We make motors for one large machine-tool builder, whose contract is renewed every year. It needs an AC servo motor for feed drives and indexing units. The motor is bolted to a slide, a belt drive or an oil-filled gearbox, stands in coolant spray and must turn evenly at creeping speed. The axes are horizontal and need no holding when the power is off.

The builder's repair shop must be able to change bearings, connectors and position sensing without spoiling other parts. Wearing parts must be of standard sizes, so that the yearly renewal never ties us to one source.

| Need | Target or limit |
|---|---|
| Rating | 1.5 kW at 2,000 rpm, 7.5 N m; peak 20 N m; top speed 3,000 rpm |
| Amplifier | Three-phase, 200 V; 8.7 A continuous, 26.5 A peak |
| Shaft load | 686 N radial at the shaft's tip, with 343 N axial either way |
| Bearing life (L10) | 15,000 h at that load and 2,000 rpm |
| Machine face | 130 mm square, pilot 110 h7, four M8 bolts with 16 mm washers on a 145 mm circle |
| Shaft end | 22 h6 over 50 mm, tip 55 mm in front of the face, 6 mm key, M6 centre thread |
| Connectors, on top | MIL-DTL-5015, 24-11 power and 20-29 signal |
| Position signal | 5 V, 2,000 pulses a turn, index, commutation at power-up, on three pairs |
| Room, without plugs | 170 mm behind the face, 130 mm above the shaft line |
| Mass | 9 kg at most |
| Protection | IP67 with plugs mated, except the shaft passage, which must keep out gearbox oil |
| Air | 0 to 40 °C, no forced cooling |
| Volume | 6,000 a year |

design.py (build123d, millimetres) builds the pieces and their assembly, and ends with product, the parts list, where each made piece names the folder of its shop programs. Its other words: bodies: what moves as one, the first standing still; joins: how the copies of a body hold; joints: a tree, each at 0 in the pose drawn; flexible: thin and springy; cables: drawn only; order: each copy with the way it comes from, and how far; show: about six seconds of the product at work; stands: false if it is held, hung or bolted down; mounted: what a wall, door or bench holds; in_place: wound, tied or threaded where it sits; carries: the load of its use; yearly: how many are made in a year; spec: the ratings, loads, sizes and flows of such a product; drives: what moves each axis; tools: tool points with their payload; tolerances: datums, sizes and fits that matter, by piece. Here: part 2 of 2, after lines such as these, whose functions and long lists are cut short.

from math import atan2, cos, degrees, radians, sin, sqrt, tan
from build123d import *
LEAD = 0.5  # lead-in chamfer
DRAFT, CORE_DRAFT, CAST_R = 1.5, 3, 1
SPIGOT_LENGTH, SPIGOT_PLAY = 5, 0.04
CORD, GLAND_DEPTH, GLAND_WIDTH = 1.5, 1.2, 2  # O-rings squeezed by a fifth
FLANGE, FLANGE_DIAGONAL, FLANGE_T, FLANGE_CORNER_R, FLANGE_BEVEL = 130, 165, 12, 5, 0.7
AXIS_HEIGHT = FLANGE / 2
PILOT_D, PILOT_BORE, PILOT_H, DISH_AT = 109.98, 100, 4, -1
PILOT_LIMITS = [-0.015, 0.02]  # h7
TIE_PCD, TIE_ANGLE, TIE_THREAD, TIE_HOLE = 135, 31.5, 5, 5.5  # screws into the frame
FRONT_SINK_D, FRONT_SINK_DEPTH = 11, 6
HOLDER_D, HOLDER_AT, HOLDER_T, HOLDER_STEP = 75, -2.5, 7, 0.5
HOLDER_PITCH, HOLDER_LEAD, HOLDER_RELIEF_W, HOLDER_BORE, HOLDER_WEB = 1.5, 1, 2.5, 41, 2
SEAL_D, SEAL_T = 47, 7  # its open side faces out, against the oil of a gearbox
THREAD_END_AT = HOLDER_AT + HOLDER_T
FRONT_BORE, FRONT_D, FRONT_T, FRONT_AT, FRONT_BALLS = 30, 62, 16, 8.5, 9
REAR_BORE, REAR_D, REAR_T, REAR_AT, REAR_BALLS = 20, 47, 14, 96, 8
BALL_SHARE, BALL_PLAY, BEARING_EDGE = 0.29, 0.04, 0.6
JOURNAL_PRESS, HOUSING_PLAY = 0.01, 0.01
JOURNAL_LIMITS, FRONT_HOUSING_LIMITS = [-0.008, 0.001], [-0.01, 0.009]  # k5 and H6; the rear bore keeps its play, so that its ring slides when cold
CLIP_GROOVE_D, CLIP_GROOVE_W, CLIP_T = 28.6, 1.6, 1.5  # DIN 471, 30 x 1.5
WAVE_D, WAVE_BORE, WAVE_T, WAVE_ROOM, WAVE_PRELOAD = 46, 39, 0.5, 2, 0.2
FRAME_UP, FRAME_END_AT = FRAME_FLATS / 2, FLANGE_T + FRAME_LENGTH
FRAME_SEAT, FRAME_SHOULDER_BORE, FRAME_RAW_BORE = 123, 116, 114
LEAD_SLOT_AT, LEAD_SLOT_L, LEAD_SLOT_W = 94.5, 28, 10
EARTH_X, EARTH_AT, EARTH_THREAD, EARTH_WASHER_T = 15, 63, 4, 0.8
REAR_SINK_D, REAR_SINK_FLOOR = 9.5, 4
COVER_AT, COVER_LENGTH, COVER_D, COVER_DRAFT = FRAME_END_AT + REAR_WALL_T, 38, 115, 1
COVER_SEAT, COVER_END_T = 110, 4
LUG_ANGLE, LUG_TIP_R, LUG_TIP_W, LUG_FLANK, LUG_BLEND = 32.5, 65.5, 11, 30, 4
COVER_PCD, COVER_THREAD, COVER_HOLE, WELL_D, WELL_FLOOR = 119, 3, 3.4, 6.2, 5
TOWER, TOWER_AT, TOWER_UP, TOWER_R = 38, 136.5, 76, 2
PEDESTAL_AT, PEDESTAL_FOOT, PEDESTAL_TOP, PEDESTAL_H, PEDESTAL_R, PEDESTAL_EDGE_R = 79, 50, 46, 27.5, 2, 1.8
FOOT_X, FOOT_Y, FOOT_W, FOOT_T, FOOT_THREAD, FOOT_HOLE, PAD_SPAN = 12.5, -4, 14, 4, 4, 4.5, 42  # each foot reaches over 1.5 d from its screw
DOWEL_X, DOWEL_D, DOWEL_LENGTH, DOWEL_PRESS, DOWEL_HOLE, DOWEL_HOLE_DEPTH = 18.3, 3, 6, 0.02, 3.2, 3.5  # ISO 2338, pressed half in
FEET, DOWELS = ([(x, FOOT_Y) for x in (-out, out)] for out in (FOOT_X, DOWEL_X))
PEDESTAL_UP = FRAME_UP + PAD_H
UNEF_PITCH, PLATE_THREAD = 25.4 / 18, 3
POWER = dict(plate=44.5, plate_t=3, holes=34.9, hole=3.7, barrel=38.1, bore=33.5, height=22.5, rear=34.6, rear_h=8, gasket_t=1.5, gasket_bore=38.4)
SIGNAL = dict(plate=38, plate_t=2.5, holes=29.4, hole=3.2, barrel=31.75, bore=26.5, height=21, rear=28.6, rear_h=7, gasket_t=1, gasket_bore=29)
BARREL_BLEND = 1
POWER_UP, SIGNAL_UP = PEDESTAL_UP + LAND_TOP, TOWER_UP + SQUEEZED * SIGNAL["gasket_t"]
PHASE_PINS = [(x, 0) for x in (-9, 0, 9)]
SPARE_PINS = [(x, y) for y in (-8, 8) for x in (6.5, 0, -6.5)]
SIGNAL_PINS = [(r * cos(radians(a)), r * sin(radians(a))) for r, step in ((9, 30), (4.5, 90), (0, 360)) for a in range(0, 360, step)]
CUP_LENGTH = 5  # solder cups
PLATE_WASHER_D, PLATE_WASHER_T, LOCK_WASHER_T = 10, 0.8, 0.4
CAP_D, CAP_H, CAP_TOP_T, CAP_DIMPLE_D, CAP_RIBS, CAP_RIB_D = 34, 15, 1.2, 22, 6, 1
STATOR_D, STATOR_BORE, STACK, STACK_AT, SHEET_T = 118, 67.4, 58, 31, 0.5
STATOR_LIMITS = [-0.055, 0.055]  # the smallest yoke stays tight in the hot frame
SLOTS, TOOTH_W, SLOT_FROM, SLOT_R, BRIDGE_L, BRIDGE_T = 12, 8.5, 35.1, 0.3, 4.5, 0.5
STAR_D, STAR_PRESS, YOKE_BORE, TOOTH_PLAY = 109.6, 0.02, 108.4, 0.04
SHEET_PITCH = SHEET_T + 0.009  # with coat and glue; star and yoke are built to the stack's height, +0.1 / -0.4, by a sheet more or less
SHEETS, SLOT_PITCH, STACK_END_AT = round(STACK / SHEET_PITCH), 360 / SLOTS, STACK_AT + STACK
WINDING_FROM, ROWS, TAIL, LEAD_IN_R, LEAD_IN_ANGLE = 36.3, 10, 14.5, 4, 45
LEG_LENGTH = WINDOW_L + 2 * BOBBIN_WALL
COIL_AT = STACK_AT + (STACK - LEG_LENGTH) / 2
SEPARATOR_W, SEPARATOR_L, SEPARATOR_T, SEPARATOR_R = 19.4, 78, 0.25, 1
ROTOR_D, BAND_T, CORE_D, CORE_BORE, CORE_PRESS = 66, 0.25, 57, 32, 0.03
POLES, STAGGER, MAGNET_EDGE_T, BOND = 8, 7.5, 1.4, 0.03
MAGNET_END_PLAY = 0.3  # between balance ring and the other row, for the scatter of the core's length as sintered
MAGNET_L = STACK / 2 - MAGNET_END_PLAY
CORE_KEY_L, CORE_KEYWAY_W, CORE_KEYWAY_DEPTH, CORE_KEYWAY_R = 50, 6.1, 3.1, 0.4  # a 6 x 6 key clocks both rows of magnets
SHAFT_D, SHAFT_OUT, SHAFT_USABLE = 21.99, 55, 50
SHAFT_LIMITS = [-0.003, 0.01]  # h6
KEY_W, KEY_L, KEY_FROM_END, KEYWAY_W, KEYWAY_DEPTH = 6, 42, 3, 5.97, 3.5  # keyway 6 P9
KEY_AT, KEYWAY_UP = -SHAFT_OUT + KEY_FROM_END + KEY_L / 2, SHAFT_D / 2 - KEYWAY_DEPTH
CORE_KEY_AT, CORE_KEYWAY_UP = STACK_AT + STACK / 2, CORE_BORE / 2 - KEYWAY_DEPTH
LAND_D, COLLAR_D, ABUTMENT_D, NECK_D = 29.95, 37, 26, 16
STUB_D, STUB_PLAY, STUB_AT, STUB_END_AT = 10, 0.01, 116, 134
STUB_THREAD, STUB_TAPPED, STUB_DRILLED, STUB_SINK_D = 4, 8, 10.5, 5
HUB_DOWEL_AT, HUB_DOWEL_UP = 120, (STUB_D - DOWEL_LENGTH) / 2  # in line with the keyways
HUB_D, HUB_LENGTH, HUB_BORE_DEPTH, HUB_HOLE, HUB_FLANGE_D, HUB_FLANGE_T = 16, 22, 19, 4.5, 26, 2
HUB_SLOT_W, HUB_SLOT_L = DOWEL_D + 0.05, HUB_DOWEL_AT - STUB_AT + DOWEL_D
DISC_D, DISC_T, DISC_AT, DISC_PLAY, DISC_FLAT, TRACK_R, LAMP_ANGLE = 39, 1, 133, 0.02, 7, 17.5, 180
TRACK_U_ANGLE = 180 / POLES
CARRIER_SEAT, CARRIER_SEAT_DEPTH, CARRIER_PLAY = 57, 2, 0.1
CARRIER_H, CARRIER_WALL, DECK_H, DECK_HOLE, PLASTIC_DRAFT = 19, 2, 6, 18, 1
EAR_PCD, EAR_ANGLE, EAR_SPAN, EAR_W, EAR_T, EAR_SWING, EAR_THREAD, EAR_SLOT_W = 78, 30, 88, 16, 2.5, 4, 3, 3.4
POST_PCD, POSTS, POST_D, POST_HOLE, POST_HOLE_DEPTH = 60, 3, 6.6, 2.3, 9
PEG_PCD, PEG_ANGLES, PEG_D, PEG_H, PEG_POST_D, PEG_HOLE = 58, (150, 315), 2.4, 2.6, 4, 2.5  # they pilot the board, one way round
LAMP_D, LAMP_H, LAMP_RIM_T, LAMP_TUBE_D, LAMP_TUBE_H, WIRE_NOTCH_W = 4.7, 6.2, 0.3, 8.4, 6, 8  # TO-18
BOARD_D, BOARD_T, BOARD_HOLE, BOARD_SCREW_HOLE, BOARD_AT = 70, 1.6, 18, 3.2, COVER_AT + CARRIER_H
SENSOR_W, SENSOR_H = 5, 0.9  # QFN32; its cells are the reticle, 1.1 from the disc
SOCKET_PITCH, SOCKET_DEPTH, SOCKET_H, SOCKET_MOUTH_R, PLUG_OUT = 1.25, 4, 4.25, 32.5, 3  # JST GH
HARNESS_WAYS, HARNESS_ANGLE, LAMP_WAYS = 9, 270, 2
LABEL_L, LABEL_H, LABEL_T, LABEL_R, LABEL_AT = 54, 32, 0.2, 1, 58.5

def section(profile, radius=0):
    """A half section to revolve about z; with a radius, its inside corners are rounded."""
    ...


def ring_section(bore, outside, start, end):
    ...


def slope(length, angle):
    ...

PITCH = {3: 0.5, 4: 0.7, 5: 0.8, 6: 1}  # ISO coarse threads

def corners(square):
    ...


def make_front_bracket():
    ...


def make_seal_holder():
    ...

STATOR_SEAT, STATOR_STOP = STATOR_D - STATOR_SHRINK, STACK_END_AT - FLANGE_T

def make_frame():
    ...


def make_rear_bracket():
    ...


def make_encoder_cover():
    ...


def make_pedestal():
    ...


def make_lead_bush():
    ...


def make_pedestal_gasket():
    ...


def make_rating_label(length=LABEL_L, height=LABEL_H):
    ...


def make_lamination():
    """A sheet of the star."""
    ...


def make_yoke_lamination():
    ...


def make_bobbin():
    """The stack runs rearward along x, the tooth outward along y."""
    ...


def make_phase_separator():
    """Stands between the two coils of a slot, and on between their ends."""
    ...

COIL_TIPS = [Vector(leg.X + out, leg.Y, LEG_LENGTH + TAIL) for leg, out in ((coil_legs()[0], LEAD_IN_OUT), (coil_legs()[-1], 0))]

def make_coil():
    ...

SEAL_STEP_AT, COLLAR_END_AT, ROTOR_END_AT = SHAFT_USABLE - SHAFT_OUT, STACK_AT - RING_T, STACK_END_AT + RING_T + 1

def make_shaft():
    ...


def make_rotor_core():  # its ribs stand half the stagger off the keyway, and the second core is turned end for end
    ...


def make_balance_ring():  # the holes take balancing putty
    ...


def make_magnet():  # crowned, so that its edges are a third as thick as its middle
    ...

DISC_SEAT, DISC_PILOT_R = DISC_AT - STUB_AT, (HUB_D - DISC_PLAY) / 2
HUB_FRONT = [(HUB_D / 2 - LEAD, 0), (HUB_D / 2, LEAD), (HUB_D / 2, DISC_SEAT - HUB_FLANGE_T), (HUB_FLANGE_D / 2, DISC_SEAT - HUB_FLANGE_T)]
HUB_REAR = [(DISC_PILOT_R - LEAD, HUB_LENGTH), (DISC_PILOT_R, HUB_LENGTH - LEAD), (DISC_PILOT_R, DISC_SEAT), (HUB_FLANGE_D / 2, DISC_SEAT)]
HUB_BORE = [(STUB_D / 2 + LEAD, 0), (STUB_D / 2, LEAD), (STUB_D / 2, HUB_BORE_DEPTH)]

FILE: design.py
def make_encoder_hub():
    """Its slot takes the stub's dowel. Its pilot stands out of the disc for a gripper, with a flat in line with the slot."""
    with BuildPart() as hub:
        revolve(section([(0, HUB_BORE_DEPTH), *HUB_BORE[::-1], *HUB_FRONT, *HUB_REAR[::-1], (0, HUB_LENGTH)]), Axis.Z)
        Hole(HUB_HOLE / 2)
        with BuildSketch(Plane.XZ):
            SlotOverall(2 * HUB_SLOT_L, HUB_SLOT_W, rotation=90)
        extrude(amount=-HUB_D, mode=Mode.SUBTRACT)
        with Locations((0, DISC_FLAT - DISC_PLAY, DISC_SEAT)):
            Box(HUB_D, HUB_D, HUB_D, align=(Align.CENTER, Align.MIN, Align.MIN), mode=Mode.SUBTRACT)
    return hub.part


def wire_notch():
    """The way for the lamp's wires through the carrier's foot."""
    with BuildPart() as notch:
        with BuildSketch(Plane.XY.offset(-CARRIER_SEAT_DEPTH)), PolarLocations(CARRIER_SEAT / 2 - 1, 1, LAMP_ANGLE - EAR_ANGLE):
            Rectangle(3 * CARRIER_WALL, WIRE_NOTCH_W)
        extrude(amount=DECK_H, taper=CORE_DRAFT)
    return notch.part


def make_encoder_carrier():
    """Its ears lie along x. The lamp stands up through the deck, the disc turns over it, and the board closes the top."""
    r, foot, deck_top = (CARRIER_SEAT - CARRIER_PLAY) / 2, 0.2 - CARRIER_SEAT_DEPTH, DECK_H + CARRIER_WALL
    inside = r - CARRIER_WALL - 0.3
    standing = (Align.CENTER, Align.CENTER, Align.MIN)
    with BuildPart() as carrier:
        revolve(section([(inside + 0.2, foot), (r - 0.05, foot), (r, 0), (r - slope(CARRIER_H, PLASTIC_DRAFT), CARRIER_H), (inside + 0.2, CARRIER_H), (inside, deck_top),
                         (DECK_HOLE / 2 + 0.05, deck_top), (DECK_HOLE / 2, DECK_H), (inside, DECK_H)]), Axis.Z)
        # Slotted ears take up the last of the phase error against the winding
        with BuildSketch():
            RectangleRounded(EAR_SPAN, EAR_W, 3)
            Circle(r - 1, mode=Mode.SUBTRACT)
            with BuildLine(mode=Mode.PRIVATE):
                swing = CenterArc((0, 0), EAR_PCD / 2, -EAR_SWING, 2 * EAR_SWING)
            with PolarLocations(0, 2):
                SlotArc(swing, EAR_SLOT_W, mode=Mode.SUBTRACT)
        extrude(amount=EAR_T)
        with PolarLocations(POST_PCD / 2, POSTS, -EAR_ANGLE):
            Cone(POST_D / 2, POST_D / 2 - slope(CARRIER_H, PLASTIC_DRAFT), CARRIER_H, align=standing)
            Cone(POST_HOLE / 2 + 0.2, POST_HOLE / 2, CARRIER_H - POST_HOLE_DEPTH - CARRIER_WALL, align=standing, mode=Mode.SUBTRACT)
            with Locations(Pos(Z=CARRIER_H - POST_HOLE_DEPTH)):
                Cone(POST_HOLE / 2 - 0.05, POST_HOLE / 2 + 0.05, POST_HOLE_DEPTH, align=standing, mode=Mode.SUBTRACT)
        with Locations(*[Rot(Z=angle - EAR_ANGLE) * Pos(PEG_PCD / 2) for angle in PEG_ANGLES]):
            Cone(PEG_POST_D / 2, PEG_POST_D / 2 - slope(CARRIER_H, PLASTIC_DRAFT / 2), CARRIER_H, align=standing)
            with Locations(Pos(Z=CARRIER_H)):
                Cylinder(PEG_D / 2, PEG_H, align=standing)
        chamfer(carrier.edges().group_by(Axis.Z)[-1], LEAD)
        with Locations(Rot(Z=LAMP_ANGLE - EAR_ANGLE) * Pos(TRACK_R, 0, DECK_H)):
            Cone(LAMP_TUBE_D / 2, LAMP_TUBE_D / 2 - slope(LAMP_TUBE_H, PLASTIC_DRAFT), LAMP_TUBE_H, align=standing)
            Cone(LAMP_D / 2 + 0.03, LAMP_D / 2 + 0.13, LAMP_TUBE_H, align=standing, mode=Mode.SUBTRACT)
        add(wire_notch(), mode=Mode.SUBTRACT)
    return carrier.part


def make_encoder_board():
    with BuildPart() as board:
        with BuildSketch():
            Circle(BOARD_D / 2)
        extrude(amount=BOARD_T)
        Hole(BOARD_HOLE / 2)
        with PolarLocations(POST_PCD / 2, POSTS):
            Hole(BOARD_SCREW_HOLE / 2)
        with Locations(*[Rot(Z=angle) * Pos(PEG_PCD / 2) for angle in PEG_ANGLES]):
            Hole(PEG_HOLE / 2)
    return board.part


# ---- Bought parts ----

def make_ring(bore, outside, thick, edge=0):
    """A washer, disc, band or bearing ring."""
    with BuildPart() as ring:
        revolve(ring_section(bore, outside, 0, thick), Axis.Z)
        if edge:
            chamfer(ring.edges().filter_by(GeomType.CIRCLE), edge)
    return ring.part


def make_code_disc():
    """The flat in its bore faces the index line; the rising edge of track U lies half a pole pitch from it."""
    with BuildPart() as disc:
        with BuildSketch():
            Circle(HUB_D / 2)
            split(bisect_by=Plane.XZ.offset(-DISC_FLAT))
        bore = extrude(amount=DISC_T, mode=Mode.PRIVATE)
        add(make_ring(0, DISC_D, DISC_T) - bore)
    return disc.part


def make_inner_ring(bore, outside, thick, balls):
    """The turning part of a ball bearing: ring, balls and cage."""
    pitch_r, ball = (bore + outside) / 4, BALL_SHARE * (outside - bore)
    with BuildPart() as ring:
        add(make_ring(bore, 2 * pitch_r - 0.62 * ball, thick, BEARING_EDGE))
        with Locations(Pos(Z=thick / 2)):
            Torus(pitch_r + 0.3, ball / 2 + 0.1, mode=Mode.SUBTRACT)
            with PolarLocations(pitch_r, balls, 10):
                Sphere(ball / 2)
        revolve(ring_section(2 * pitch_r - 2, 2 * pitch_r + 2, thick / 2 - 0.5, thick / 2 + 0.5), Axis.Z)
    return ring.part


def make_outer_ring(bore, outside, thick):
    """The standing part of a ball bearing: ring and seals."""
    pitch_r, ball = (bore + outside) / 4, BALL_SHARE * (outside - bore)
    with BuildPart() as ring:
        add(make_ring(2 * pitch_r + 0.62 * ball, outside, thick, BEARING_EDGE))
        for start in (0.8, thick - 1.8):
            revolve(ring_section(2 * pitch_r - 0.58 * ball, 2 * pitch_r + ball, start, start + 1), Axis.Z)
        with Locations(Pos(Z=thick / 2)):
            Torus(pitch_r, ball / 2 + BALL_PLAY, mode=Mode.SUBTRACT)
    return ring.part


def make_block(length, width, height):
    with BuildPart() as block:
        with BuildSketch():
            Rectangle(length, width)
        extrude(amount=height)
    return block.part


def make_o_ring(seat):
    with BuildPart() as ring:
        Torus((seat - CORD) / 2, CORD / 2)
    return ring.part


def shank(thread, length):
    return [(0, -length), (0.38 * thread, -length), (thread / 2, 0.12 * thread - length)]


def make_cap_screw(thread, length):
    head, key = {3: (5.5, 2.5), 4: (7, 3), 5: (8.5, 4)}[thread]
    with BuildPart() as screw:
        revolve(section([*shank(thread, length), (thread / 2, 0), (head / 2, 0), (head / 2, 0.9 * thread), (head / 2 - 0.1 * thread, thread), (0, thread)]), Axis.Z)
        with BuildSketch(Plane.XY.offset(thread)):
            RegularPolygon(key / 2, 6, major_radius=False)
        extrude(amount=-0.55 * thread, mode=Mode.SUBTRACT)
    return screw.part


def make_pan_screw(thread, length):
    head, high = {2.9: (5.5, 2.4), 3: (5.6, 2.4), 4: (8, 3.1)}[thread]
    tip = shank(thread, length) if thread in PITCH else [(0, -length), (0.3, -length), (thread / 2, 0.8 * thread - length)]
    with BuildPart() as screw:
        revolve(section([*tip, (thread / 2, 0), (head / 2, 0), (head / 2, high), (0, high)]), Axis.Z)
        fillet(screw.edges().filter_by(GeomType.CIRCLE).sort_by(Axis.Z)[-1], 0.6 * high)
        with BuildSketch(Plane.XY.offset(high)), PolarLocations(0, 2, angular_range=180):
            Rectangle(0.5 * head, 0.12 * head)
        extrude(amount=-0.55 * high, mode=Mode.SUBTRACT)
    return screw.part


def make_dowel():
    with BuildPart() as dowel:
        add(make_ring(0, DOWEL_D, DOWEL_LENGTH, 0.1 * DOWEL_D))
    return dowel.part


def make_key(length):
    with BuildPart() as key:
        with BuildSketch():
            SlotOverall(length, KEY_W, rotation=90)
        extrude(amount=KEY_W)
        chamfer(key.edges().filter_by(Plane.XY), 0.3)
    return key.part


def make_shaft_seal():
    lip, case = LAND_D / 2 - 0.1, SEAL_D / 2 + 0.1
    with BuildPart() as seal:
        revolve(section([(case - 0.5, 0), (case, 0.5), (case, SEAL_T - 0.6), (case - 0.6, SEAL_T), (case - 2, SEAL_T), (case - 2, 2.4), (lip + 2.4, 2.4), (lip + 2.4, 5.2),
                         (lip + 0.8, 5.2), (lip, 4.4), (lip + 0.9, 2.4), (lip, 0.8), (lip, 0.3), (lip + 2.6, 0.3), (lip + 3.2, 1), (case - 2.6, 1), (case - 2, 0)]), Axis.Z)
    return seal.part


def make_snap_ring():
    r = CLIP_GROOVE_D / 2
    with BuildPart() as ring:
        with BuildSketch():
            with Locations((0, -0.8)):
                Circle(r + 2.7)
            with Locations((0, r + 1.5)):
                RectangleRounded(12, 6, 2)
            Circle(r, mode=Mode.SUBTRACT)
            with Locations((0, r + 2)):
                Rectangle(2.5, 8, mode=Mode.SUBTRACT)
                with GridLocations(7, 0, 2, 1):
                    Circle(1, mode=Mode.SUBTRACT)
        extrude(amount=CLIP_T)
    return ring.part


def make_wave_washer(waves=3):
    swing = (WAVE_ROOM + WAVE_PRELOAD - WAVE_T) / 2
    with BuildPart() as washer:
        with BuildLine(mode=Mode.PRIVATE):
            rims = [Spline([Vector(d / 2, 0, swing * cos(radians(waves * a)) - WAVE_T / 2).rotate(Axis.Z, a) for a in range(0, 360, 10)], periodic=True) for d in (WAVE_BORE, WAVE_D)]
        add(Solid.extrude(Face.make_surface_from_curves(*rims), (0, 0, WAVE_T)))
    return washer.part


def receptacle_plate(size, more=0):
    with BuildSketch() as plate:
        RectangleRounded(size["plate"] + more, size["plate"] + more, 4)
        with Locations(*corners(size["holes"])):
            Circle(size["hole"] / 2, mode=Mode.SUBTRACT)
    return plate.sketch


def make_receptacle_shell(size):
    """The coupling thread is drawn as rings."""
    crest, top, bore = size["barrel"] / 2, size["height"], size["bore"] / 2
    root, thread = crest - 0.55 * UNEF_PITCH, []
    for turn in range(int((top - size["plate_t"] - 3) / UNEF_PITCH), 0, -1):
        z = top - 1.5 - turn * UNEF_PITCH
        thread += [(r, z + share * UNEF_PITCH) for r, share in ((root, 0.1), (crest, 0.42), (crest, 0.58), (root, 0.9))]
    with BuildPart() as shell:
        extrude(receptacle_plate(size), size["plate_t"])
        revolve(section([(0, -size["rear_h"]), (size["rear"] / 2, -size["rear_h"]), (size["rear"] / 2, 0), (root, 0), *thread, (root, top - 0.4), (root - 0.4, top), (0, top)]), Axis.Z)
        fillet(shell.edges().filter_by(GeomType.CIRCLE).filter_by(lambda e: abs(e.radius - root) + abs(e.arc_center.Z - size["plate_t"]) < 0.01), BARREL_BLEND)
        with Locations(Pos(Z=top)):
            CounterBoreHole(bore - 1, bore, top - size["plate_t"])
        # Polarising key
        with BuildSketch(Plane.XY.offset(size["plate_t"])), Locations((0, -bore + 0.3)):
            Rectangle(2, 1.2)
        extrude(amount=top - size["plate_t"] - 1.5)
    return shell.part


def make_receptacle_insert(size, pins):
    with BuildPart() as insert:
        revolve(ring_section(0, size["bore"] - 2, -size["rear_h"], size["plate_t"]), Axis.Z)
        for d, places in pins.items():
            with Locations(*places):
                Hole(d / 2)
    return insert.part


def make_contact(size, d):
    with BuildPart() as pin:
        revolve(ring_section(0, d, -size["rear_h"] - CUP_LENGTH, size["height"] - 3), Axis.Z)
        fillet(pin.edges().sort_by(Axis.Z)[-1], 0.45 * d)
    return pin.part


def make_receptacle_gasket(size):
    with BuildPart() as gasket:
        extrude(receptacle_plate(size, more=0.5), size["gasket_t"])
        Hole(size["gasket_bore"] / 2)
    return gasket.part


def make_dust_cap():
    grip, skirt = SIGNAL["barrel"] / 2 - 0.15, CAP_TOP_T - CAP_H
    with BuildPart() as cap:
        revolve(section([(0, 0), (grip, 0), (grip, skirt), (CAP_D / 2, skirt), (CAP_D / 2, CAP_TOP_T - 0.5), (CAP_D / 2 - 0.5, CAP_TOP_T),
                         (CAP_DIMPLE_D / 2, CAP_TOP_T), (CAP_DIMPLE_D / 2, CAP_TOP_T / 2), (0, CAP_TOP_T / 2)]), Axis.Z)
        with BuildSketch(Plane.XY.offset(skirt)), PolarLocations(CAP_D / 2 - 0.2, CAP_RIBS, 15):
            Circle(CAP_RIB_D / 2)
        extrude(amount=-skirt)
    return cap.part


TERMINAL_T, TERMINAL_L, TERMINAL_BARREL = 0.8, 12, 3.6


def make_ring_terminal():
    with BuildPart() as terminal:
        with BuildSketch():
            Circle(EARTH_THREAD)
            Rectangle(TERMINAL_BARREL, TERMINAL_L, align=(Align.CENTER, Align.MIN))
        extrude(amount=TERMINAL_T)
        with BuildSketch(Plane.XZ.offset(-TERMINAL_L)), Locations((0, TERMINAL_BARREL / 2 + 0.2)):
            Circle(TERMINAL_BARREL / 2)
        extrude(amount=5)
        Hole(EARTH_THREAD / 2 + 0.15)
    return terminal.part


def make_lamp():
    with BuildPart() as lamp:
        revolve(section([(0, 0), (2.7, 0), (2.7, LAMP_RIM_T), (LAMP_D / 2, LAMP_RIM_T), (LAMP_D / 2, LAMP_H), (0, LAMP_H)]), Axis.Z)
        fillet(lamp.edges().sort_by(Axis.Z)[-1], 1.5)
        with BuildSketch():
            Rectangle(3, 0.5)
        extrude(amount=-4)
    return lamp.part


def make_plug(ways):
    """Enters its socket toward -x, with a rib as its key."""
    with BuildPart() as plug:
        with BuildSketch(Plane.YZ.offset(PLUG_OUT)), Locations((0, SOCKET_H / 2 - 0.2)):
            Rectangle((ways + 1) * SOCKET_PITCH, 2.4)
            with Locations((0, 1.3)):
                Rectangle(SOCKET_PITCH, 0.8)
        extrude(amount=1 - SOCKET_DEPTH - PLUG_OUT)
    return plug.part


def make_socket(ways):
    with BuildPart() as socket:
        with BuildSketch():
            Rectangle(SOCKET_DEPTH, (ways - 1) * SOCKET_PITCH + 4.5, align=(Align.MAX, Align.CENTER))
        extrude(amount=SOCKET_H)
        add(make_plug(ways), mode=Mode.SUBTRACT)
    return socket.part


# ---- Places ----

TURNED_ROUND = Rot(X=180)


def on_axis(behind, angle=0, radius=0):
    """A place behind the mounting face; angles run from the label side over the top."""
    return Plane((0, 0, AXIS_HEIGHT), x_dir=(-1, 0, 0), z_dir=(0, 1, 0)).location * Rot(Z=angle) * Pos(radius, 0, behind)


def on_top(behind, up, x=0, y=0):
    return Pos(x, behind + y, AXIS_HEIGHT + up)


def on_side(behind, up):
    return Plane((-FRAME_UP, behind, AXIS_HEIGHT + up), x_dir=(0, -1, 0), z_dir=(-1, 0, 0)).location


def circle_of(count, behind, pcd=0, angle=0):
    return [on_axis(behind, angle + k * 360 / count, pcd / 2) for k in range(count)]


FIRST_TOOTH = 45  # the first three coils, at which the phases start, lie under the lead slot
SHEET_PLACES = [on_axis(STACK_END_AT - SHEET_T - k * SHEET_PITCH) for k in reversed(range(SHEETS))]
COIL_PLACES = circle_of(SLOTS, COIL_AT, angle=FIRST_TOOTH)
BOBBIN_PLACES = [place * Plane((0, 0, LEG_LENGTH / 2), x_dir=(0, 0, 1), z_dir=(0, 1, 0)).location for place in COIL_PLACES]
SEPARATOR_PLACES = [place * Rot(X=90) * Pos(Z=-SEPARATOR_T / 2) for place in circle_of(SLOTS, STACK_AT + STACK / 2, YOKE_BORE - SEPARATOR_W - 0.1, FIRST_TOOTH + SLOT_PITCH / 2)]
ROTOR_ROWS = [(STACK_AT, -STAGGER / 2), (STACK_AT + STACK / 2, STAGGER / 2)]
MAGNET_PLACES = [place for behind, angle in ROTOR_ROWS for place in circle_of(POLES, behind + MAGNET_END_PLAY / 2, angle=angle + 180 / POLES)]
LAMP_PLACE = on_axis(COVER_AT + DECK_H - LAMP_RIM_T, LAMP_ANGLE, TRACK_R) * Rot(Z=90)
LAMP_SOCKET_PLACE = on_axis(BOARD_AT + BOARD_T, LAMP_ANGLE, SOCKET_MOUTH_R)
HARNESS_SOCKET_PLACE = on_axis(BOARD_AT + BOARD_T, HARNESS_ANGLE, SOCKET_MOUTH_R)


if __name__ == "__main__":
    lamination, yoke_lamination, bobbin, coil, separator = make_lamination(), make_yoke_lamination(), make_bobbin(), make_coil(), make_phase_separator()
    core, magnet, balance_ring, dowel = make_rotor_core(), make_magnet(), make_balance_ring(), make_dowel()
    frame_screw, cover_screw, foot_screw = make_cap_screw(TIE_THREAD, 16), make_cap_screw(COVER_THREAD, 12), make_cap_screw(FOOT_THREAD, 10)
    power_screw, short_screw, board_screw = make_pan_screw(PLATE_THREAD, 12), make_pan_screw(3, 10), make_pan_screw(2.9, 9.5)
    plate_washer, lock_washer, ear_washer = make_ring(3.2, PLATE_WASHER_D, PLATE_WASHER_T), make_ring(3.2, 6, LOCK_WASHER_T), make_ring(3.2, 7, 0.5)
    phase_pin, spare_pin, signal_pin = make_contact(POWER, 3.6), make_contact(POWER, 2.4), make_contact(SIGNAL, 1.6)
    assembly = Compound(children=[
        on_axis(0) * make_front_bracket(),  # Front bracket-1
        on_axis(HOLDER_AT) * make_seal_holder(),  # Seal holder-1
        on_axis(HOLDER_AT + SEAL_T) * TURNED_ROUND * make_shaft_seal(),  # Shaft seal-1
        on_axis(FLANGE_T) * make_frame(),  # Frame-1
        on_axis(FRAME_END_AT) * make_rear_bracket(),  # Rear bracket-1
        on_axis(COVER_AT) * make_encoder_cover(),  # Encoder cover-1
        *[on_axis(behind) * make_o_ring(FRAME_SEAT) for behind in (FLANGE_T + SPIGOT_LENGTH / 2, FRAME_END_AT - SPIGOT_LENGTH / 2)],  # Frame O-ring
        on_axis(COVER_AT + SPIGOT_LENGTH / 2) * make_o_ring(COVER_SEAT),  # Cover O-ring-1
        *[place * TURNED_ROUND * frame_screw for place in circle_of(4, FRONT_SINK_DEPTH, TIE_PCD, TIE_ANGLE)],  # Front screw
        *[place * frame_screw for place in circle_of(4, FRAME_END_AT + REAR_SINK_FLOOR, TIE_PCD, -TIE_ANGLE)],  # Rear screw
        *[place * cover_screw for place in circle_of(4, COVER_AT + WELL_FLOOR, COVER_PCD, LUG_ANGLE)],  # Cover screw
        *[place * lamination for place in SHEET_PLACES],  # Stator lamination
        *[place * yoke_lamination for place in SHEET_PLACES],  # Yoke lamination
        *[place * bobbin for place in BOBBIN_PLACES],  # Coil bobbin
        *[place * coil for place in COIL_PLACES],  # Stator coil
        *[place * separator for place in SEPARATOR_PLACES],  # Phase separator
        on_axis(0) * make_shaft(),  # Shaft-1
        on_top(KEY_AT, KEYWAY_UP) * make_key(KEY_L),  # Key-1
        on_top(CORE_KEY_AT, CORE_KEYWAY_UP) * make_key(CORE_KEY_L),  # Rotor key-1
        on_axis(STACK_AT) * core,  # Rotor core-1
        on_axis(STACK_END_AT) * Rot(Y=180) * core,  # Rotor core-2
        *[place * magnet for place in MAGNET_PLACES],  # Rotor magnet
        *[on_axis(behind) * balance_ring for behind in (COLLAR_END_AT, STACK_END_AT)],  # Balance ring
        on_axis(STACK_AT) * make_ring(ROTOR_D - 2 * BAND_T, ROTOR_D, STACK),  # Retaining band-1
        on_axis(FRONT_AT) * make_inner_ring(FRONT_BORE, FRONT_D, FRONT_T, FRONT_BALLS),  # Front bearing inner-1
        on_axis(FRONT_AT) * make_outer_ring(FRONT_BORE, FRONT_D, FRONT_T),  # Front bearing outer-1
        on_axis(REAR_AT) * make_inner_ring(REAR_BORE, REAR_D, REAR_T, REAR_BALLS),  # Rear bearing inner-1
        on_axis(REAR_AT) * make_outer_ring(REAR_BORE, REAR_D, REAR_T),  # Rear bearing outer-1
        on_axis(FRONT_AT - CLIP_T) * make_snap_ring(),  # Snap ring-1
        on_axis(REAR_AT + REAR_T + WAVE_ROOM / 2) * make_wave_washer(),  # Wave washer-1
        on_top(PEDESTAL_AT, FRAME_UP) * make_pedestal_gasket(),  # Pedestal gasket-1
        on_top(PEDESTAL_AT, PEDESTAL_UP) * make_pedestal(),  # Pedestal-1
        *[on_top(PEDESTAL_AT, PEDESTAL_UP + FOOT_T, *foot) * foot_screw for foot in FEET],  # Pedestal screw
        *[on_top(PEDESTAL_AT, FRAME_UP - DOWEL_LENGTH / 2, *spot) * dowel for spot in DOWELS],  # Pedestal dowel
        on_top(LEAD_SLOT_AT, FRAME_UP) * TURNED_ROUND * make_lead_bush(),  # Lead bush-1
        on_top(PEDESTAL_AT, PEDESTAL_UP + PEDESTAL_H) * make_receptacle_gasket(POWER),  # Power gasket-1
        on_top(PEDESTAL_AT, POWER_UP) * make_receptacle_shell(POWER),  # Power receptacle-1
        on_top(PEDESTAL_AT, POWER_UP) * make_receptacle_insert(POWER, {3.6: PHASE_PINS, 2.4: SPARE_PINS}),  # Power insert-1
        *[on_top(PEDESTAL_AT, POWER_UP, *pin) * phase_pin for pin in PHASE_PINS],  # Phase contact
        *[on_top(PEDESTAL_AT, POWER_UP, *pin) * spare_pin for pin in SPARE_PINS],  # Small contact
        *[on_top(PEDESTAL_AT, POWER_UP + POWER["plate_t"], *hole) * lock_washer for hole in corners(POWER["holes"])],  # Bonding washer
        *[on_top(PEDESTAL_AT, POWER_UP + POWER["plate_t"] + LOCK_WASHER_T, *hole) * plate_washer for hole in corners(POWER["holes"])],  # Power washer
        *[on_top(PEDESTAL_AT, POWER_UP + POWER["plate_t"] + LOCK_WASHER_T + PLATE_WASHER_T, *hole) * power_screw for hole in corners(POWER["holes"])],  # Power screw
        on_top(EARTH_AT, FRAME_UP, EARTH_X) * Rot(Z=90) * make_ring_terminal(),  # Earth terminal-1
        on_top(EARTH_AT, FRAME_UP + TERMINAL_T, EARTH_X) * make_ring(4.3, 8, EARTH_WASHER_T),  # Earth washer-1
        on_top(EARTH_AT, FRAME_UP + TERMINAL_T + EARTH_WASHER_T, EARTH_X) * make_pan_screw(EARTH_THREAD, 8),  # Earth screw-1
        on_top(TOWER_AT, TOWER_UP) * make_receptacle_gasket(SIGNAL),  # Signal gasket-1
        on_top(TOWER_AT, SIGNAL_UP) * make_receptacle_shell(SIGNAL),  # Signal receptacle-1
        on_top(TOWER_AT, SIGNAL_UP) * make_receptacle_insert(SIGNAL, {1.6: SIGNAL_PINS}),  # Signal insert-1
        *[on_top(TOWER_AT, SIGNAL_UP, *pin) * signal_pin for pin in SIGNAL_PINS],  # Signal contact
        *[on_top(TOWER_AT, SIGNAL_UP + SIGNAL["plate_t"], *hole) * short_screw for hole in corners(SIGNAL["holes"])],  # Receptacle screw
        on_top(TOWER_AT, SIGNAL_UP + SIGNAL["height"]) * make_dust_cap(),  # Dust cap-1
        on_axis(COVER_AT, EAR_ANGLE) * make_encoder_carrier(),  # Encoder carrier-1
        *[place * ear_washer for place in circle_of(2, COVER_AT + EAR_T, EAR_PCD, EAR_ANGLE)],  # Carrier washer
        *[place * short_screw for place in circle_of(2, COVER_AT + EAR_T + 0.5, EAR_PCD, EAR_ANGLE)],  # Carrier screw
        LAMP_PLACE * make_lamp(),  # Encoder LED-1
        on_top(HUB_DOWEL_AT, HUB_DOWEL_UP) * dowel,  # Hub dowel-1
        on_axis(STUB_AT) * make_encoder_hub(),  # Encoder hub-1
        on_axis(DISC_AT) * make_code_disc(),  # Code disc-1
        on_axis(STUB_AT + HUB_LENGTH) * make_cap_screw(STUB_THREAD, 10),  # Hub screw-1
        on_axis(BOARD_AT) * make_encoder_board(),  # Encoder board-1
        on_axis(BOARD_AT - SENSOR_H, LAMP_ANGLE, TRACK_R) * make_block(SENSOR_W, SENSOR_W, SENSOR_H),  # Photo sensor-1
        *[place * board_screw for place in circle_of(POSTS, BOARD_AT + BOARD_T, POST_PCD)],  # Board screw
        HARNESS_SOCKET_PLACE * make_socket(HARNESS_WAYS),  # Harness socket-1
        HARNESS_SOCKET_PLACE * make_plug(HARNESS_WAYS),  # Harness plug-1
        LAMP_SOCKET_PLACE * make_socket(LAMP_WAYS),  # LED socket-1
        LAMP_SOCKET_PLACE * make_plug(LAMP_WAYS),  # LED plug-1
        on_side(LABEL_AT, 0) * make_rating_label(),  # Rating label-1
        on_side(56.5, 24) * make_rating_label(18, 14),  # Approval label-1
        on_side(79, -24) * make_ring(0, 13, LABEL_T),  # Inspection sticker-1
    ])


# ---- Wiring ----

def cable(d, colour, *points):
    """A wire of the fixed part, bent smoothly through the points."""
    spots = [point.position for point in points]
    runs = [(b - a).normalized() for a, b in zip(spots, spots[1:])]
    ways = [(before + after).normalized() for before, after in zip(runs[:1] + runs, runs + runs[-1:])]
    return {"d": d, "finish": f"{colour} plastic", "through": [["frame", list(spot), list(way)] for spot, way in zip(spots, ways)]}


START, END = 0, -1
LEAD_D, SLEEVE_D, ARCH, SWERVE = 2.2, 2, 4, 1
JOINTS_AT = COIL_AT + LEG_LENGTH + TAIL - 0.5
POWER_CUPS_UP, SIGNAL_CUPS_UP = POWER_UP - POWER["rear_h"] - CUP_LENGTH, SIGNAL_UP - SIGNAL["rear_h"] - CUP_LENGTH


def tail(coil, which, behind=JOINTS_AT):
    return COIL_PLACES[coil] * Pos(COIL_TIPS[which].X, COIL_TIPS[which].Y, behind - COIL_AT)

def jumper(coil):
    """From a coil to the next of its phase; it arches over the tails between and spirals outward, clear of its neighbours."""
    end, start = (Vector(COIL_TIPS[which].X, COIL_TIPS[which].Y) for which in (END, START))
    first, last = (degrees(atan2(leg.Y, leg.X)) + FIRST_TOOTH + tooth * SLOT_PITCH for leg, tooth in ((end, coil), (start, coil + 3)))
    return cable(SLEEVE_D, "yellow", *[on_axis(JOINTS_AT + ARCH * sin(radians(180 * share)), first + share * (last - first),
                                               end.length + share * (start.length - end.length) - SWERVE * sin(radians(360 * share)))
                                       for share in (0, 0.2, 0.4, 0.6, 0.8, 1)])


# Ways of the leads as (behind, up, x): round the outside of the coil ends, through the bush, between the pedestal's feet, and in a loop to the contacts.
# Each has over 45 mm in the pedestal, so that the receptacle lifts 25 mm, clear of its well, to be soldered or changed.
PHASE_WAYS = [
    [(101, 49, -24.5), (97, 54.5, -13), (95.5, 60, -8.5), (94, 64.5, -5.5), (89.5, 71.5, -0.5), (74, 71.5, 4.5), (64.5, 72, -3), (65, 75.5, -9.5), (71.5, 79.5, -12)],
    [(101.5, 54, -3.5), (96.5, 57.5, 0.5), (91.5, 67, 0.5), (85, 69.5, -2), (77, 67, -4.5), (67, 66.5, -1.5), (64, 71.5, 3), (67.5, 78, 5)],
    [(101.5, 53, 15.5), (97, 57, 8.5), (92.5, 66, 4), (86.5, 69, 2), (70, 66.5, 2), (65, 71, 7.5), (66.5, 76.5, 11), (72, 80.5, 11.5)]]
EARTH_WAY = [(63, 66.5, 0.5), (61.5, 69, -10.5), (60.5, 78, -13.5), (60.5, 84.5, -7.5), (64.5, 83.5, 2)]


def phase_lead(phase, colour):
    return cable(LEAD_D, colour, tail(phase, START), *[on_top(*spot) for spot in PHASE_WAYS[phase]], on_top(PEDESTAL_AT, POWER_CUPS_UP, *PHASE_PINS[phase]))


def earth_lead():
    return cable(LEAD_D, "green", on_top(EARTH_AT, FRAME_UP + 2, EARTH_X - TERMINAL_L), *[on_top(*spot) for spot in EARTH_WAY], on_top(PEDESTAL_AT, POWER_CUPS_UP, *SPARE_PINS[0]))


def plug_way(socket, ways, way, out=0):
    return socket * Pos(PLUG_OUT + out, (way - (ways - 1) / 2) * SOCKET_PITCH, SOCKET_H / 2)


def harness_wire(way):
    """Half a turn round the board leaves slack for lifting the cover."""
    x, y = SIGNAL_PINS[way + 2]
    r, behind = 47 - way % 3, BOARD_AT + 5 - way // 3
    return cable(0.9, ("red", "black", "blue", "brown", "green", "purple", "white", "yellow", "grey")[way],
                 *[plug_way(HARNESS_SOCKET_PLACE, HARNESS_WAYS, way, out) for out in (0, 3.5)], plug_way(HARNESS_SOCKET_PLACE, HARNESS_WAYS, way, 7) * Pos(Y=3.5),
                 *[on_axis(behind, angle, r) for angle in range(-65, 70, 25)],
                 on_top(TOWER_AT, SIGNAL_CUPS_UP - 12, x, y), on_top(TOWER_AT, SIGNAL_CUPS_UP, x, y))


def lamp_wire(way):
    lead = LAMP_PLACE * Pos(2.5 * way - 1.25, 0, -3.5)
    return cable(0.9, ("red", "black")[way], lead, lead * Pos(Y=-11.5), lead * Pos(Y=-20.5), lead * Pos(0, -27.5, 6), lead * Pos(0, -27.5, 15.5),
                 *[plug_way(LAMP_SOCKET_PLACE, LAMP_WAYS, way, out) for out in (4.5, 0)])


def copies(piece, count, first=1):
    return [f"{piece}-{k}" for k in range(first, first + count)]


def put(pieces, way, travel):
    return {"put": [pieces] if isinstance(pieces, str) else pieces, "from": way, "travel": travel}


def made(folder, material, finish):
    return {"folder": folder, "material": material, "finish": finish}


def holder_thread(male, start, end):
    return [{"male": male, "d": HOLDER_D, "pitch": HOLDER_PITCH, "from": [0, 0, start], "to": [0, 0, end]}]


def bought(name, material, finish, grams, **more):
    return {"bought": name, "material": material, "finish": finish, "grams": grams, **more}


FRONT, REAR, ABOVE, BELOW, LEFT, RIGHT = [0, -1, 0], [0, 1, 0], [0, 0, 1], [0, 0, -1], [-1, 0, 0], [1, 0, 0]
LAMINATIONS, YOKE, MAGNETS = copies("Stator lamination", SHEETS), copies("Yoke lamination", SHEETS), copies("Rotor magnet", 2 * POLES)
BOBBINS, COILS, SEPARATORS = (copies(piece, SLOTS) for piece in ("Coil bobbin", "Stator coil", "Phase separator"))
POWER_PARTS = ["Power receptacle-1", "Power insert-1", *copies("Phase contact", len(PHASE_PINS)), *copies("Small contact", len(SPARE_PINS))]
SIGNAL_PARTS = ["Signal receptacle-1", "Signal insert-1", *copies("Signal contact", len(SIGNAL_PINS))]
LABELS = ["Rating label-1", "Approval label-1", "Inspection sticker-1"]
POWER_RECEPTACLE = "MS3102A24-11P power connector, 9 pins, 500 V 46 A, shell in conductive olive-drab plating"
SIGNAL_RECEPTACLE = "MS3102A20-29P signal connector, 17 pins, 13 A"
FRONT_BEARING, REAR_BEARING = "ball bearing 6206-2RS 30 x 62 x 16", "ball bearing 6204-2RS 20 x 47 x 14"
PAINT, SHAFT_END = "#1c1b20 paint", [0, -SHAFT_OUT, AXIS_HEIGHT]

product = {
    "name": "AC servo motor 1.5 kW",
    "yearly": 6000,
    "pieces": {
        # Only the bracket's machined faces are bright, all its cast faces are black
        "Front bracket": {**made("front_bracket", "aluminium A380", "aluminium"), "inside": PAINT, "threads": holder_thread(False, DISH_AT, THREAD_END_AT)},
        "Seal holder": {**made("seal_holder", "aluminium A380", "aluminium"), "threads": holder_thread(True, HOLDER_STEP, HOLDER_T)},
        "Frame": made("frame", "aluminium 6063-T6", PAINT),
        "Rear bracket": made("rear_bracket", "aluminium A380", PAINT),
        "Encoder cover": made("encoder_cover", "aluminium A380", PAINT),
        "Pedestal": made("pedestal", "aluminium A380", PAINT),
        "Pedestal gasket": made("pedestal_gasket", "rubber NBR", "black rubber"),
        "Lead bush": made("lead_bush", "PBT-GF30 V0", "black plastic"),
        # Both come fully annealed, with an insulating C5 coat
        "Stator lamination": made("stator_lamination", "electrical steel M400-50A", "steel"),
        "Yoke lamination": made("yoke_lamination", "electrical steel M400-50A", "steel"),
        "Coil bobbin": made("coil_bobbin", "PBT-GF30 V0", "black plastic"),
        "Phase separator": made("phase_separator", "PET", "white plastic"),  # class F laminate of polyester film and fleece
        "Stator coil": {**made("stator_coil", "copper", "copper"), "flexible": True},  # class F enamelled wire, soft only until it is varnished
        "Shaft": made("shaft", "steel C45", "steel"),
        "Rotor core": made("rotor_core", "sintered steel", "steel"),
        "Balance ring": made("balance_ring", "brass C260", "brass"),
        "Encoder hub": made("encoder_hub", "free-cutting steel 11SMnPb30", "blackened steel"),
        "Encoder carrier": made("encoder_carrier", "PBT-GF30", "black plastic"),
        "Encoder board": made("encoder_board", "FR4", "green plastic"),
        "Rating label": made("rating_label", "PET", "#d8d8d8 plastic"),
        "Approval label": bought("self-adhesive label 18 x 14", "PET", "white plastic", 0.1),
        "Inspection sticker": bought("self-adhesive dot 13", "PET", "#3cb42d plastic", 0.04),
        "Rotor magnet": bought(f"NdFeB N42UH arc magnet 21 x {MAGNET_L:g} x 4.2, ground to length within 0.05", "NdFeB", "nickel", 15.8),
        "Retaining band": bought("glass-fibre and epoxy banding tape 0.25", "glass fibre", "#c9b877 plastic", 6.3),
        "Key": bought("parallel key DIN 6885 A 6 x 6 x 42", "steel C45", "blackened steel", 11.5),
        "Rotor key": bought("parallel key DIN 6885 A 6 x 6 x 50", "steel C45", "steel", 13.7),
        "Front bearing inner": bought(FRONT_BEARING, "bearing steel 100Cr6", "steel", 94),
        "Front bearing outer": bought(FRONT_BEARING, "bearing steel 100Cr6", "steel", 105),
        "Rear bearing inner": bought(REAR_BEARING, "bearing steel 100Cr6", "steel", 50),
        "Rear bearing outer": bought(REAR_BEARING, "bearing steel 100Cr6", "steel", 57),
        "Pedestal dowel": {"bought": "ISO2338 3x6"},
        "Hub dowel": {"bought": "ISO2338 3x6"},
        "Snap ring": bought("circlip DIN 471 30 x 1.5", "spring steel", "blackened steel", 3.3, flexible=True),
        "Wave washer": bought("wave spring washer 39 x 46 x 0.5, free height 3.5, 70 N at 2", "spring steel", "blackened steel", 1.8, flexible=True),
        "Shaft seal": bought("radial shaft seal DIN 3760 AS 30 x 47 x 7 NBR", "rubber NBR", "black rubber", 10.5),
        "Frame O-ring": {"bought": "ORING 120x1.5"},
        "Cover O-ring": {"bought": "ORING 107x1.5"},
        "Front screw": {"bought": "ISO4762 M5x16", "finish": "blackened steel"},
        "Rear screw": {"bought": "ISO4762 M5x16", "finish": "blackened steel"},
        "Cover screw": {"bought": "ISO4762 M3x12", "finish": "blackened steel"},
        "Hub screw": {"bought": "ISO4762 M4x10"},
        "Pedestal screw": {"bought": "ISO4762 M4x10"},
        "Power screw": {"bought": "ISO7045 M3x12", "finish": "blackened steel"},
        "Power washer": bought("plain washer 3.2 x 10 x 0.8", "steel", "blackened steel", 0.4),
        "Bonding washer": bought("serrated lock washer DIN 6798 A 3.2 x 6", "spring steel", "zinc steel", 0.06),  # drawn without its teeth
        "Receptacle screw": {"bought": "ISO7045 M3x10", "finish": "blackened steel"},
        "Carrier screw": {"bought": "ISO7045 M3x10"},
        "Carrier washer": {"bought": "ISO7089 M3"},
        "Board screw": {"bought": "TAPPING 2.9x9.5"},
        "Earth screw": {"bought": "ISO7045 M4x8"},
        "Earth washer": bought("serrated lock washer DIN 6798 A 4.3 x 8", "spring steel", "zinc steel", 0.15),  # drawn without its teeth
        "Earth terminal": bought("crimp ring terminal M4, 1.5 mm2", "copper", "tin", 0.8),
        "Power receptacle": bought(POWER_RECEPTACLE, "aluminium", "#3a403c paint", 32),
        "Power insert": bought(POWER_RECEPTACLE, "bakelite", "black plastic", 12),
        "Phase contact": bought(POWER_RECEPTACLE, "brass", "brass", 2.8),
        "Small contact": bought(POWER_RECEPTACLE, "brass", "brass", 1.2),
        "Power gasket": bought("flange gasket for shell size 24", "rubber NBR", "black rubber", 1.8),
        "Signal receptacle": bought(SIGNAL_RECEPTACLE, "aluminium", "#3a403c paint", 22),
        "Signal insert": bought(SIGNAL_RECEPTACLE, "bakelite", "black plastic", 6),
        "Signal contact": bought(SIGNAL_RECEPTACLE, "brass", "brass", 0.5),
        "Signal gasket": bought("flange gasket for shell size 20", "rubber NBR", "black rubber", 0.9),
        "Dust cap": bought("push-on dust cap for shell size 20", "LDPE", "#d5d9dc plastic", 2.3, flexible=True),
        "Code disc": bought("chromed glass code disc 39 x 16 x 1, 2000 lines, index and 8-pole commutation tracks, D-bore true to the tracks within 0.005, "
                            f"track U rising {TRACK_U_ANGLE} degrees clockwise of the flat, seen from the front", "glass", "clear", 2.5),
        "Photo sensor": bought("six-channel phased-array opto-ASIC, iC-PT 39 type, differential cells and LED control, 5 V, 120 C, clear QFN32", "epoxy", "black plastic", 0.1),
        "Encoder LED": bought("infrared encoder LED 850 nm, TO-18 can with collimating lens, 1.4 V 10 mA, 125 C", "steel", "nickel", 0.3),
        "Harness socket": bought("JST SM09B-GHS-TB connector", "PA6", "white plastic", 0.4),
        "Harness plug": bought("JST GHR-09V-S plug", "PA6", "white plastic", 0.2),
        "LED socket": bought("JST SM02B-GHS-TB connector", "PA6", "white plastic", 0.15),
        "LED plug": bought("JST GHR-02V-S plug", "PA6", "white plastic", 0.06),
    },
    "bodies": {
        "frame": ["Frame-1"],
        "rotor": ["Shaft-1", "Key-1", "Rotor key-1", *copies("Rotor core", 2), *MAGNETS, *copies("Balance ring", 2), "Retaining band-1", "Front bearing inner-1",
                  "Rear bearing inner-1", "Snap ring-1", "Hub dowel-1", "Encoder hub-1", "Code disc-1", "Hub screw-1"],
    },
    "joins": [
        # Both stacks are glued sheet to sheet; the warm yoke is shrunk on the star, and the hot frame on the yoke
        *[[a, b, "glue"] for stack in (LAMINATIONS, YOKE) for a, b in zip(stack, stack[1:])],
        *[[star, yoke, "press"] for star, yoke in zip(LAMINATIONS, YOKE)],
        *[[sheet, "Frame-1", "press"] for sheet in YOKE],
        # Varnish and epoxy wet every face that bobbins, coils, separators and band touch; one partner is named for each
        *[[bobbin, LAMINATIONS[0], "glue"] for bobbin in BOBBINS],
        *[[coil, piece, "glue"] for pieces in (BOBBINS, SEPARATORS) for coil, piece in zip(COILS, pieces)],
        ["Lead bush-1", "Frame-1", "glue"], *[[dowel, "Frame-1", "press"] for dowel in copies("Pedestal dowel", len(DOWELS))],
        ["Pedestal gasket-1", "Pedestal-1", "glue"],  # it is cut from self-adhesive sheet
        *[[piece, "Shaft-1", "press"] for piece in (*copies("Rotor core", 2), *copies("Balance ring", 2), "Front bearing inner-1", "Rear bearing inner-1", "Key-1", "Rotor key-1", "Hub dowel-1")],
        *[[magnet, f"Rotor core-{k // POLES + 1}", "glue"] for k, magnet in enumerate(MAGNETS)],
        ["Retaining band-1", MAGNETS[0], "glue"],
        *[[f"Balance ring-{k}", f"Rotor core-{k}", "glue"] for k in (1, 2)],  # hot brass loosens on the shaft
        ["Shaft seal-1", "Seal holder-1", "press"],
        ["Code disc-1", "Encoder hub-1", "glue"], ["Encoder LED-1", "Encoder carrier-1", "glue"],
        *[[piece, "Encoder board-1", "solder"] for piece in ("Photo sensor-1", "Harness socket-1", "LED socket-1")],
        ["Harness plug-1", "Harness socket-1", "press"], ["LED plug-1", "LED socket-1", "press"],  # the plugs latch
        ["Dust cap-1", "Signal receptacle-1", "press"],
        *[[label, "Frame-1", "glue"] for label in LABELS],
    ],
    "tolerances": {
        "Shaft": {"features": [
            {"at": [0, -SHAFT_D / 2, KEY_AT], "size": SHAFT_LIMITS},
            *[{"at": [0, (bore + JOURNAL_PRESS) / 2, start + width / 2], "size": JOURNAL_LIMITS}
              for bore, start, width in ((FRONT_BORE, FRONT_AT, FRONT_T), (REAR_BORE, REAR_AT, REAR_T))]]},
        "Front bracket": {"features": [
            {"at": [PILOT_D / 2, 0, -PILOT_H / 2], "size": PILOT_LIMITS},
            {"at": [(FRONT_D + HOUSING_PLAY) / 2, 0, FRONT_AT + FRONT_T / 2], "size": FRONT_HOUSING_LIMITS}]},
        "Frame": {"features": [{"at": [STATOR_SEAT / 2, 0, STATOR_STOP - STACK / 2], "size": "JS7"}]},
        "Yoke lamination": {"features": [{"at": [STATOR_D / 2, 0, SHEET_T / 2], "size": STATOR_LIMITS}]},
    },
    "joints": [{"name": "shaft", "type": "hinge", "on": "frame", "moves": "rotor", "at": [0, FRONT_AT + FRONT_T / 2, AXIS_HEIGHT], "axis": FRONT}],
    # 4 x 39 turns a phase give 33.7 mV/rpm a phase, 0.97 N m/A and 0.3 ohm. With the magnets at 85 C that is 7.9 N m
    # at 8.7 A and, the teeth saturating, 21.7 N m at 26.5 A, both in the air gap; iron loss and friction take 0.3 N m.
    # 2000 rpm rated, 3000 at most (175 V between the lines).
    "drives": [{"joint": "shaft", "by": [LAMINATIONS[0], MAGNETS[0]], "rated": 7.5, "peak": 20, "speed": 18000, "brake": False}],
    "tools": [{"on": "Shaft-1", "at": SHAFT_END, "payload_kg": 70}],  # no mass, but a belt's or pinion's side load of 686 N
    # Power: three phases of 200 V from the amplifier, 8.7 A rated and 26.5 A peak, through the thick
    #   contacts and 1.5 mm2 PTFE leads to four coils in series each, joined in a star.
    # Earth: from a small contact to a screw of its own in the frame. The pedestal stands on the frame
    #   with bare feet. The power receptacle's shell seats on the pedestal's bare land, and serrated washers
    #   bond it to its screws as well. The cover and the signal receptacle are bonded through their screws.
    # Encoder: 5 V, 0.15 A from the amplifier. Nine wires bring 5 V, 0 V and the screen to the board
    #   and take the pairs A, B and Z back; two more feed the LED from the board.
    # There is no brake or fan. Fuses, overload trip and the stop circuit's contactor are the amplifier's.
    # The sleeves over the soldered joints and the lacing that ties the leads to the coil ends aren't drawn
    "cables": [
        *[phase_lead(phase, colour) for phase, colour in enumerate(("red", "white", "black"))],
        *[jumper(coil) for coil in range(SLOTS - 3)],
        *[cable(SLEEVE_D, "yellow", tail(coil, END), tail(coil + 1, END)) for coil in (SLOTS - 3, SLOTS - 2)],
        earth_lead(),
        *[harness_wire(way) for way in range(HARNESS_WAYS)],
        *[lamp_wire(way) for way in range(LAMP_WAYS)],
    ],
    # The machine screws go in with threadlocker, but for those of the earth and the power receptacle (0.6 N m);
    # the M3 of carrier and signal receptacle at 0.3 N m. The seal holder takes thread sealant and 30 N m.
    "order": [
        *[put(sheet, REAR, 2 * SHEET_T) for sheet in LAMINATIONS],
        *[step for bobbin, coil, place in zip(BOBBINS, COILS, COIL_PLACES) for step in (
            {"group": f"wound {bobbin}", "steps": [put(bobbin, ABOVE, 10), {"put": [coil], "in_place": "wound"}]},
            put(f"@wound {bobbin}", list(place.x_axis.direction), 22))],
        put(SEPARATORS, FRONT, 88),
        {"group": "yoke", "steps": [put(sheet, REAR, 2 * SHEET_T) for sheet in YOKE]},
        put("@yoke", FRONT, 83),
        # Jumpers and leads are joined to the coils on the open stator, before it is varnished. The frame goes on with its groove on the yoke's key.
        put("Frame-1", REAR, 95),
        put(copies("Pedestal dowel", len(DOWELS)), ABOVE, 10),
        *[put(piece, ABOVE, 20) for piece in ("Lead bush-1", "Earth terminal-1", "Earth washer-1", "Earth screw-1")],
        {"group": "pedestal", "steps": [put("Pedestal-1", ABOVE, 10), put("Pedestal gasket-1", BELOW, 10)]},
        put("@pedestal", ABOVE, 20), put(copies("Pedestal screw", len(FEET)), ABOVE, 40), put("Power gasket-1", ABOVE, 20),
        # The four leads are soldered to the lifted receptacle, and their slack coils into the pedestal as it goes down
        put(POWER_PARTS, ABOVE, 25), *[put(copies(piece, 4), ABOVE, 35) for piece in ("Bonding washer", "Power washer", "Power screw")],
        {"group": "rotor", "steps": [
            put("Shaft-1", ABOVE, 10), put("Balance ring-1", REAR, 113), put("Rotor key-1", ABOVE, 10),
            *[put(piece, REAR, 108) for piece in ("Rotor core-1", "Rotor core-2", "Balance ring-2")],
            *[put(magnet, list(place.x_axis.direction), 15) for magnet, place in zip(MAGNETS, MAGNET_PLACES)],
            {"put": ["Retaining band-1"], "in_place": "wound"},
            put(["Rear bearing inner-1", "Rear bearing outer-1"], REAR, 45), put("Hub dowel-1", ABOVE, 10),
            # The front bearing is pressed on by its inner ring, through the bracket's open front
            {"group": "front end", "steps": [put("Front bracket-1", ABOVE, 10), put("Frame O-ring-1", REAR, 15), put(["Front bearing inner-1", "Front bearing outer-1"], FRONT, 35)]},
            put("@front end", FRONT, 90), put("Snap ring-1", FRONT, 70),
            {"group": "seal", "steps": [put("Seal holder-1", ABOVE, 10), put("Shaft seal-1", FRONT, 15)]},
            put("@seal", FRONT, 70)]},
        put("@rotor", FRONT, 133), put(copies("Front screw", 4), FRONT, 30),
        {"group": "rear end", "steps": [put("Rear bracket-1", ABOVE, 10), put("Wave washer-1", FRONT, 25), put("Frame O-ring-2", FRONT, 15), put("Cover O-ring-1", REAR, 10)]},
        put("@rear end", REAR, 45), put(copies("Rear screw", 4), REAR, 35),
        {"group": "carrier", "steps": [put("Encoder carrier-1", ABOVE, 10), put("Encoder LED-1", FRONT, 20)]},
        put("@carrier", REAR, 25), put(copies("Carrier washer", 2), REAR, 25), put(copies("Carrier screw", 2), REAR, 30),
        {"group": "disc", "steps": [put("Encoder hub-1", ABOVE, 10), put("Code disc-1", REAR, 10)]},
        put("@disc", REAR, 25), put("Hub screw-1", REAR, 20),
        {"group": "board", "steps": [put("Encoder board-1", ABOVE, 10), put("Photo sensor-1", FRONT, 5), put(["Harness socket-1", "LED socket-1"], REAR, 5)]},
        put("@board", REAR, 15), put(copies("Board screw", POSTS), REAR, 20),
        # With the plugs in, the shaft is turned, the carrier is swung until U meets the winding's voltage, and its screws are locked
        put("LED plug-1", RIGHT, 10), put("Harness plug-1", BELOW, 10),
        {"group": "cover", "steps": [put("Encoder cover-1", ABOVE, 10), put("Signal gasket-1", ABOVE, 10), put(SIGNAL_PARTS, ABOVE, 20), put(copies("Receptacle screw", 4), ABOVE, 35)]},
        put("@cover", REAR, 35), put(copies("Cover screw", 4), REAR, 50),
        put(["Key-1", "Dust cap-1"], ABOVE, 20), put(LABELS, LEFT, 10),
    ],
    "show": [{"move": {"shaft": 90}, "seconds": 0.8}, {"move": {"shaft": 180}, "seconds": 0.8}, {"move": {"shaft": 1080}, "seconds": 2.6, "steady": True}, {"move": {"shaft": 0}, "seconds": 1.8}],
    "carries": [{"on": ["Shaft-1"], "newtons": 686}, {"on": ["Shaft-1"], "newtons": 343, "way": REAR}],
    "stands": False,
    "mounted": ["Front bracket-1"],
    "spec": {
        "size": [FLANGE, SHAFT_OUT + COVER_AT + COVER_LENGTH, AXIS_HEIGHT + POWER_UP + POWER["height"]], "grams": 8000,
        "mates": [["Front bracket-1", "PCD 145"], ["Shaft-1", "M6"]],
        "volts": 200, "watts": 1500, "ip": 67,  # the encoder has its own 5 V; IP67 needs sealed plugs and leaves out the shaft passage
        "loads": [{"on": "Shaft-1", "newtons": 686, "way": BELOW, "at": SHAFT_END}, {"joint": "shaft", "newton_metres": 20}],
    },
}
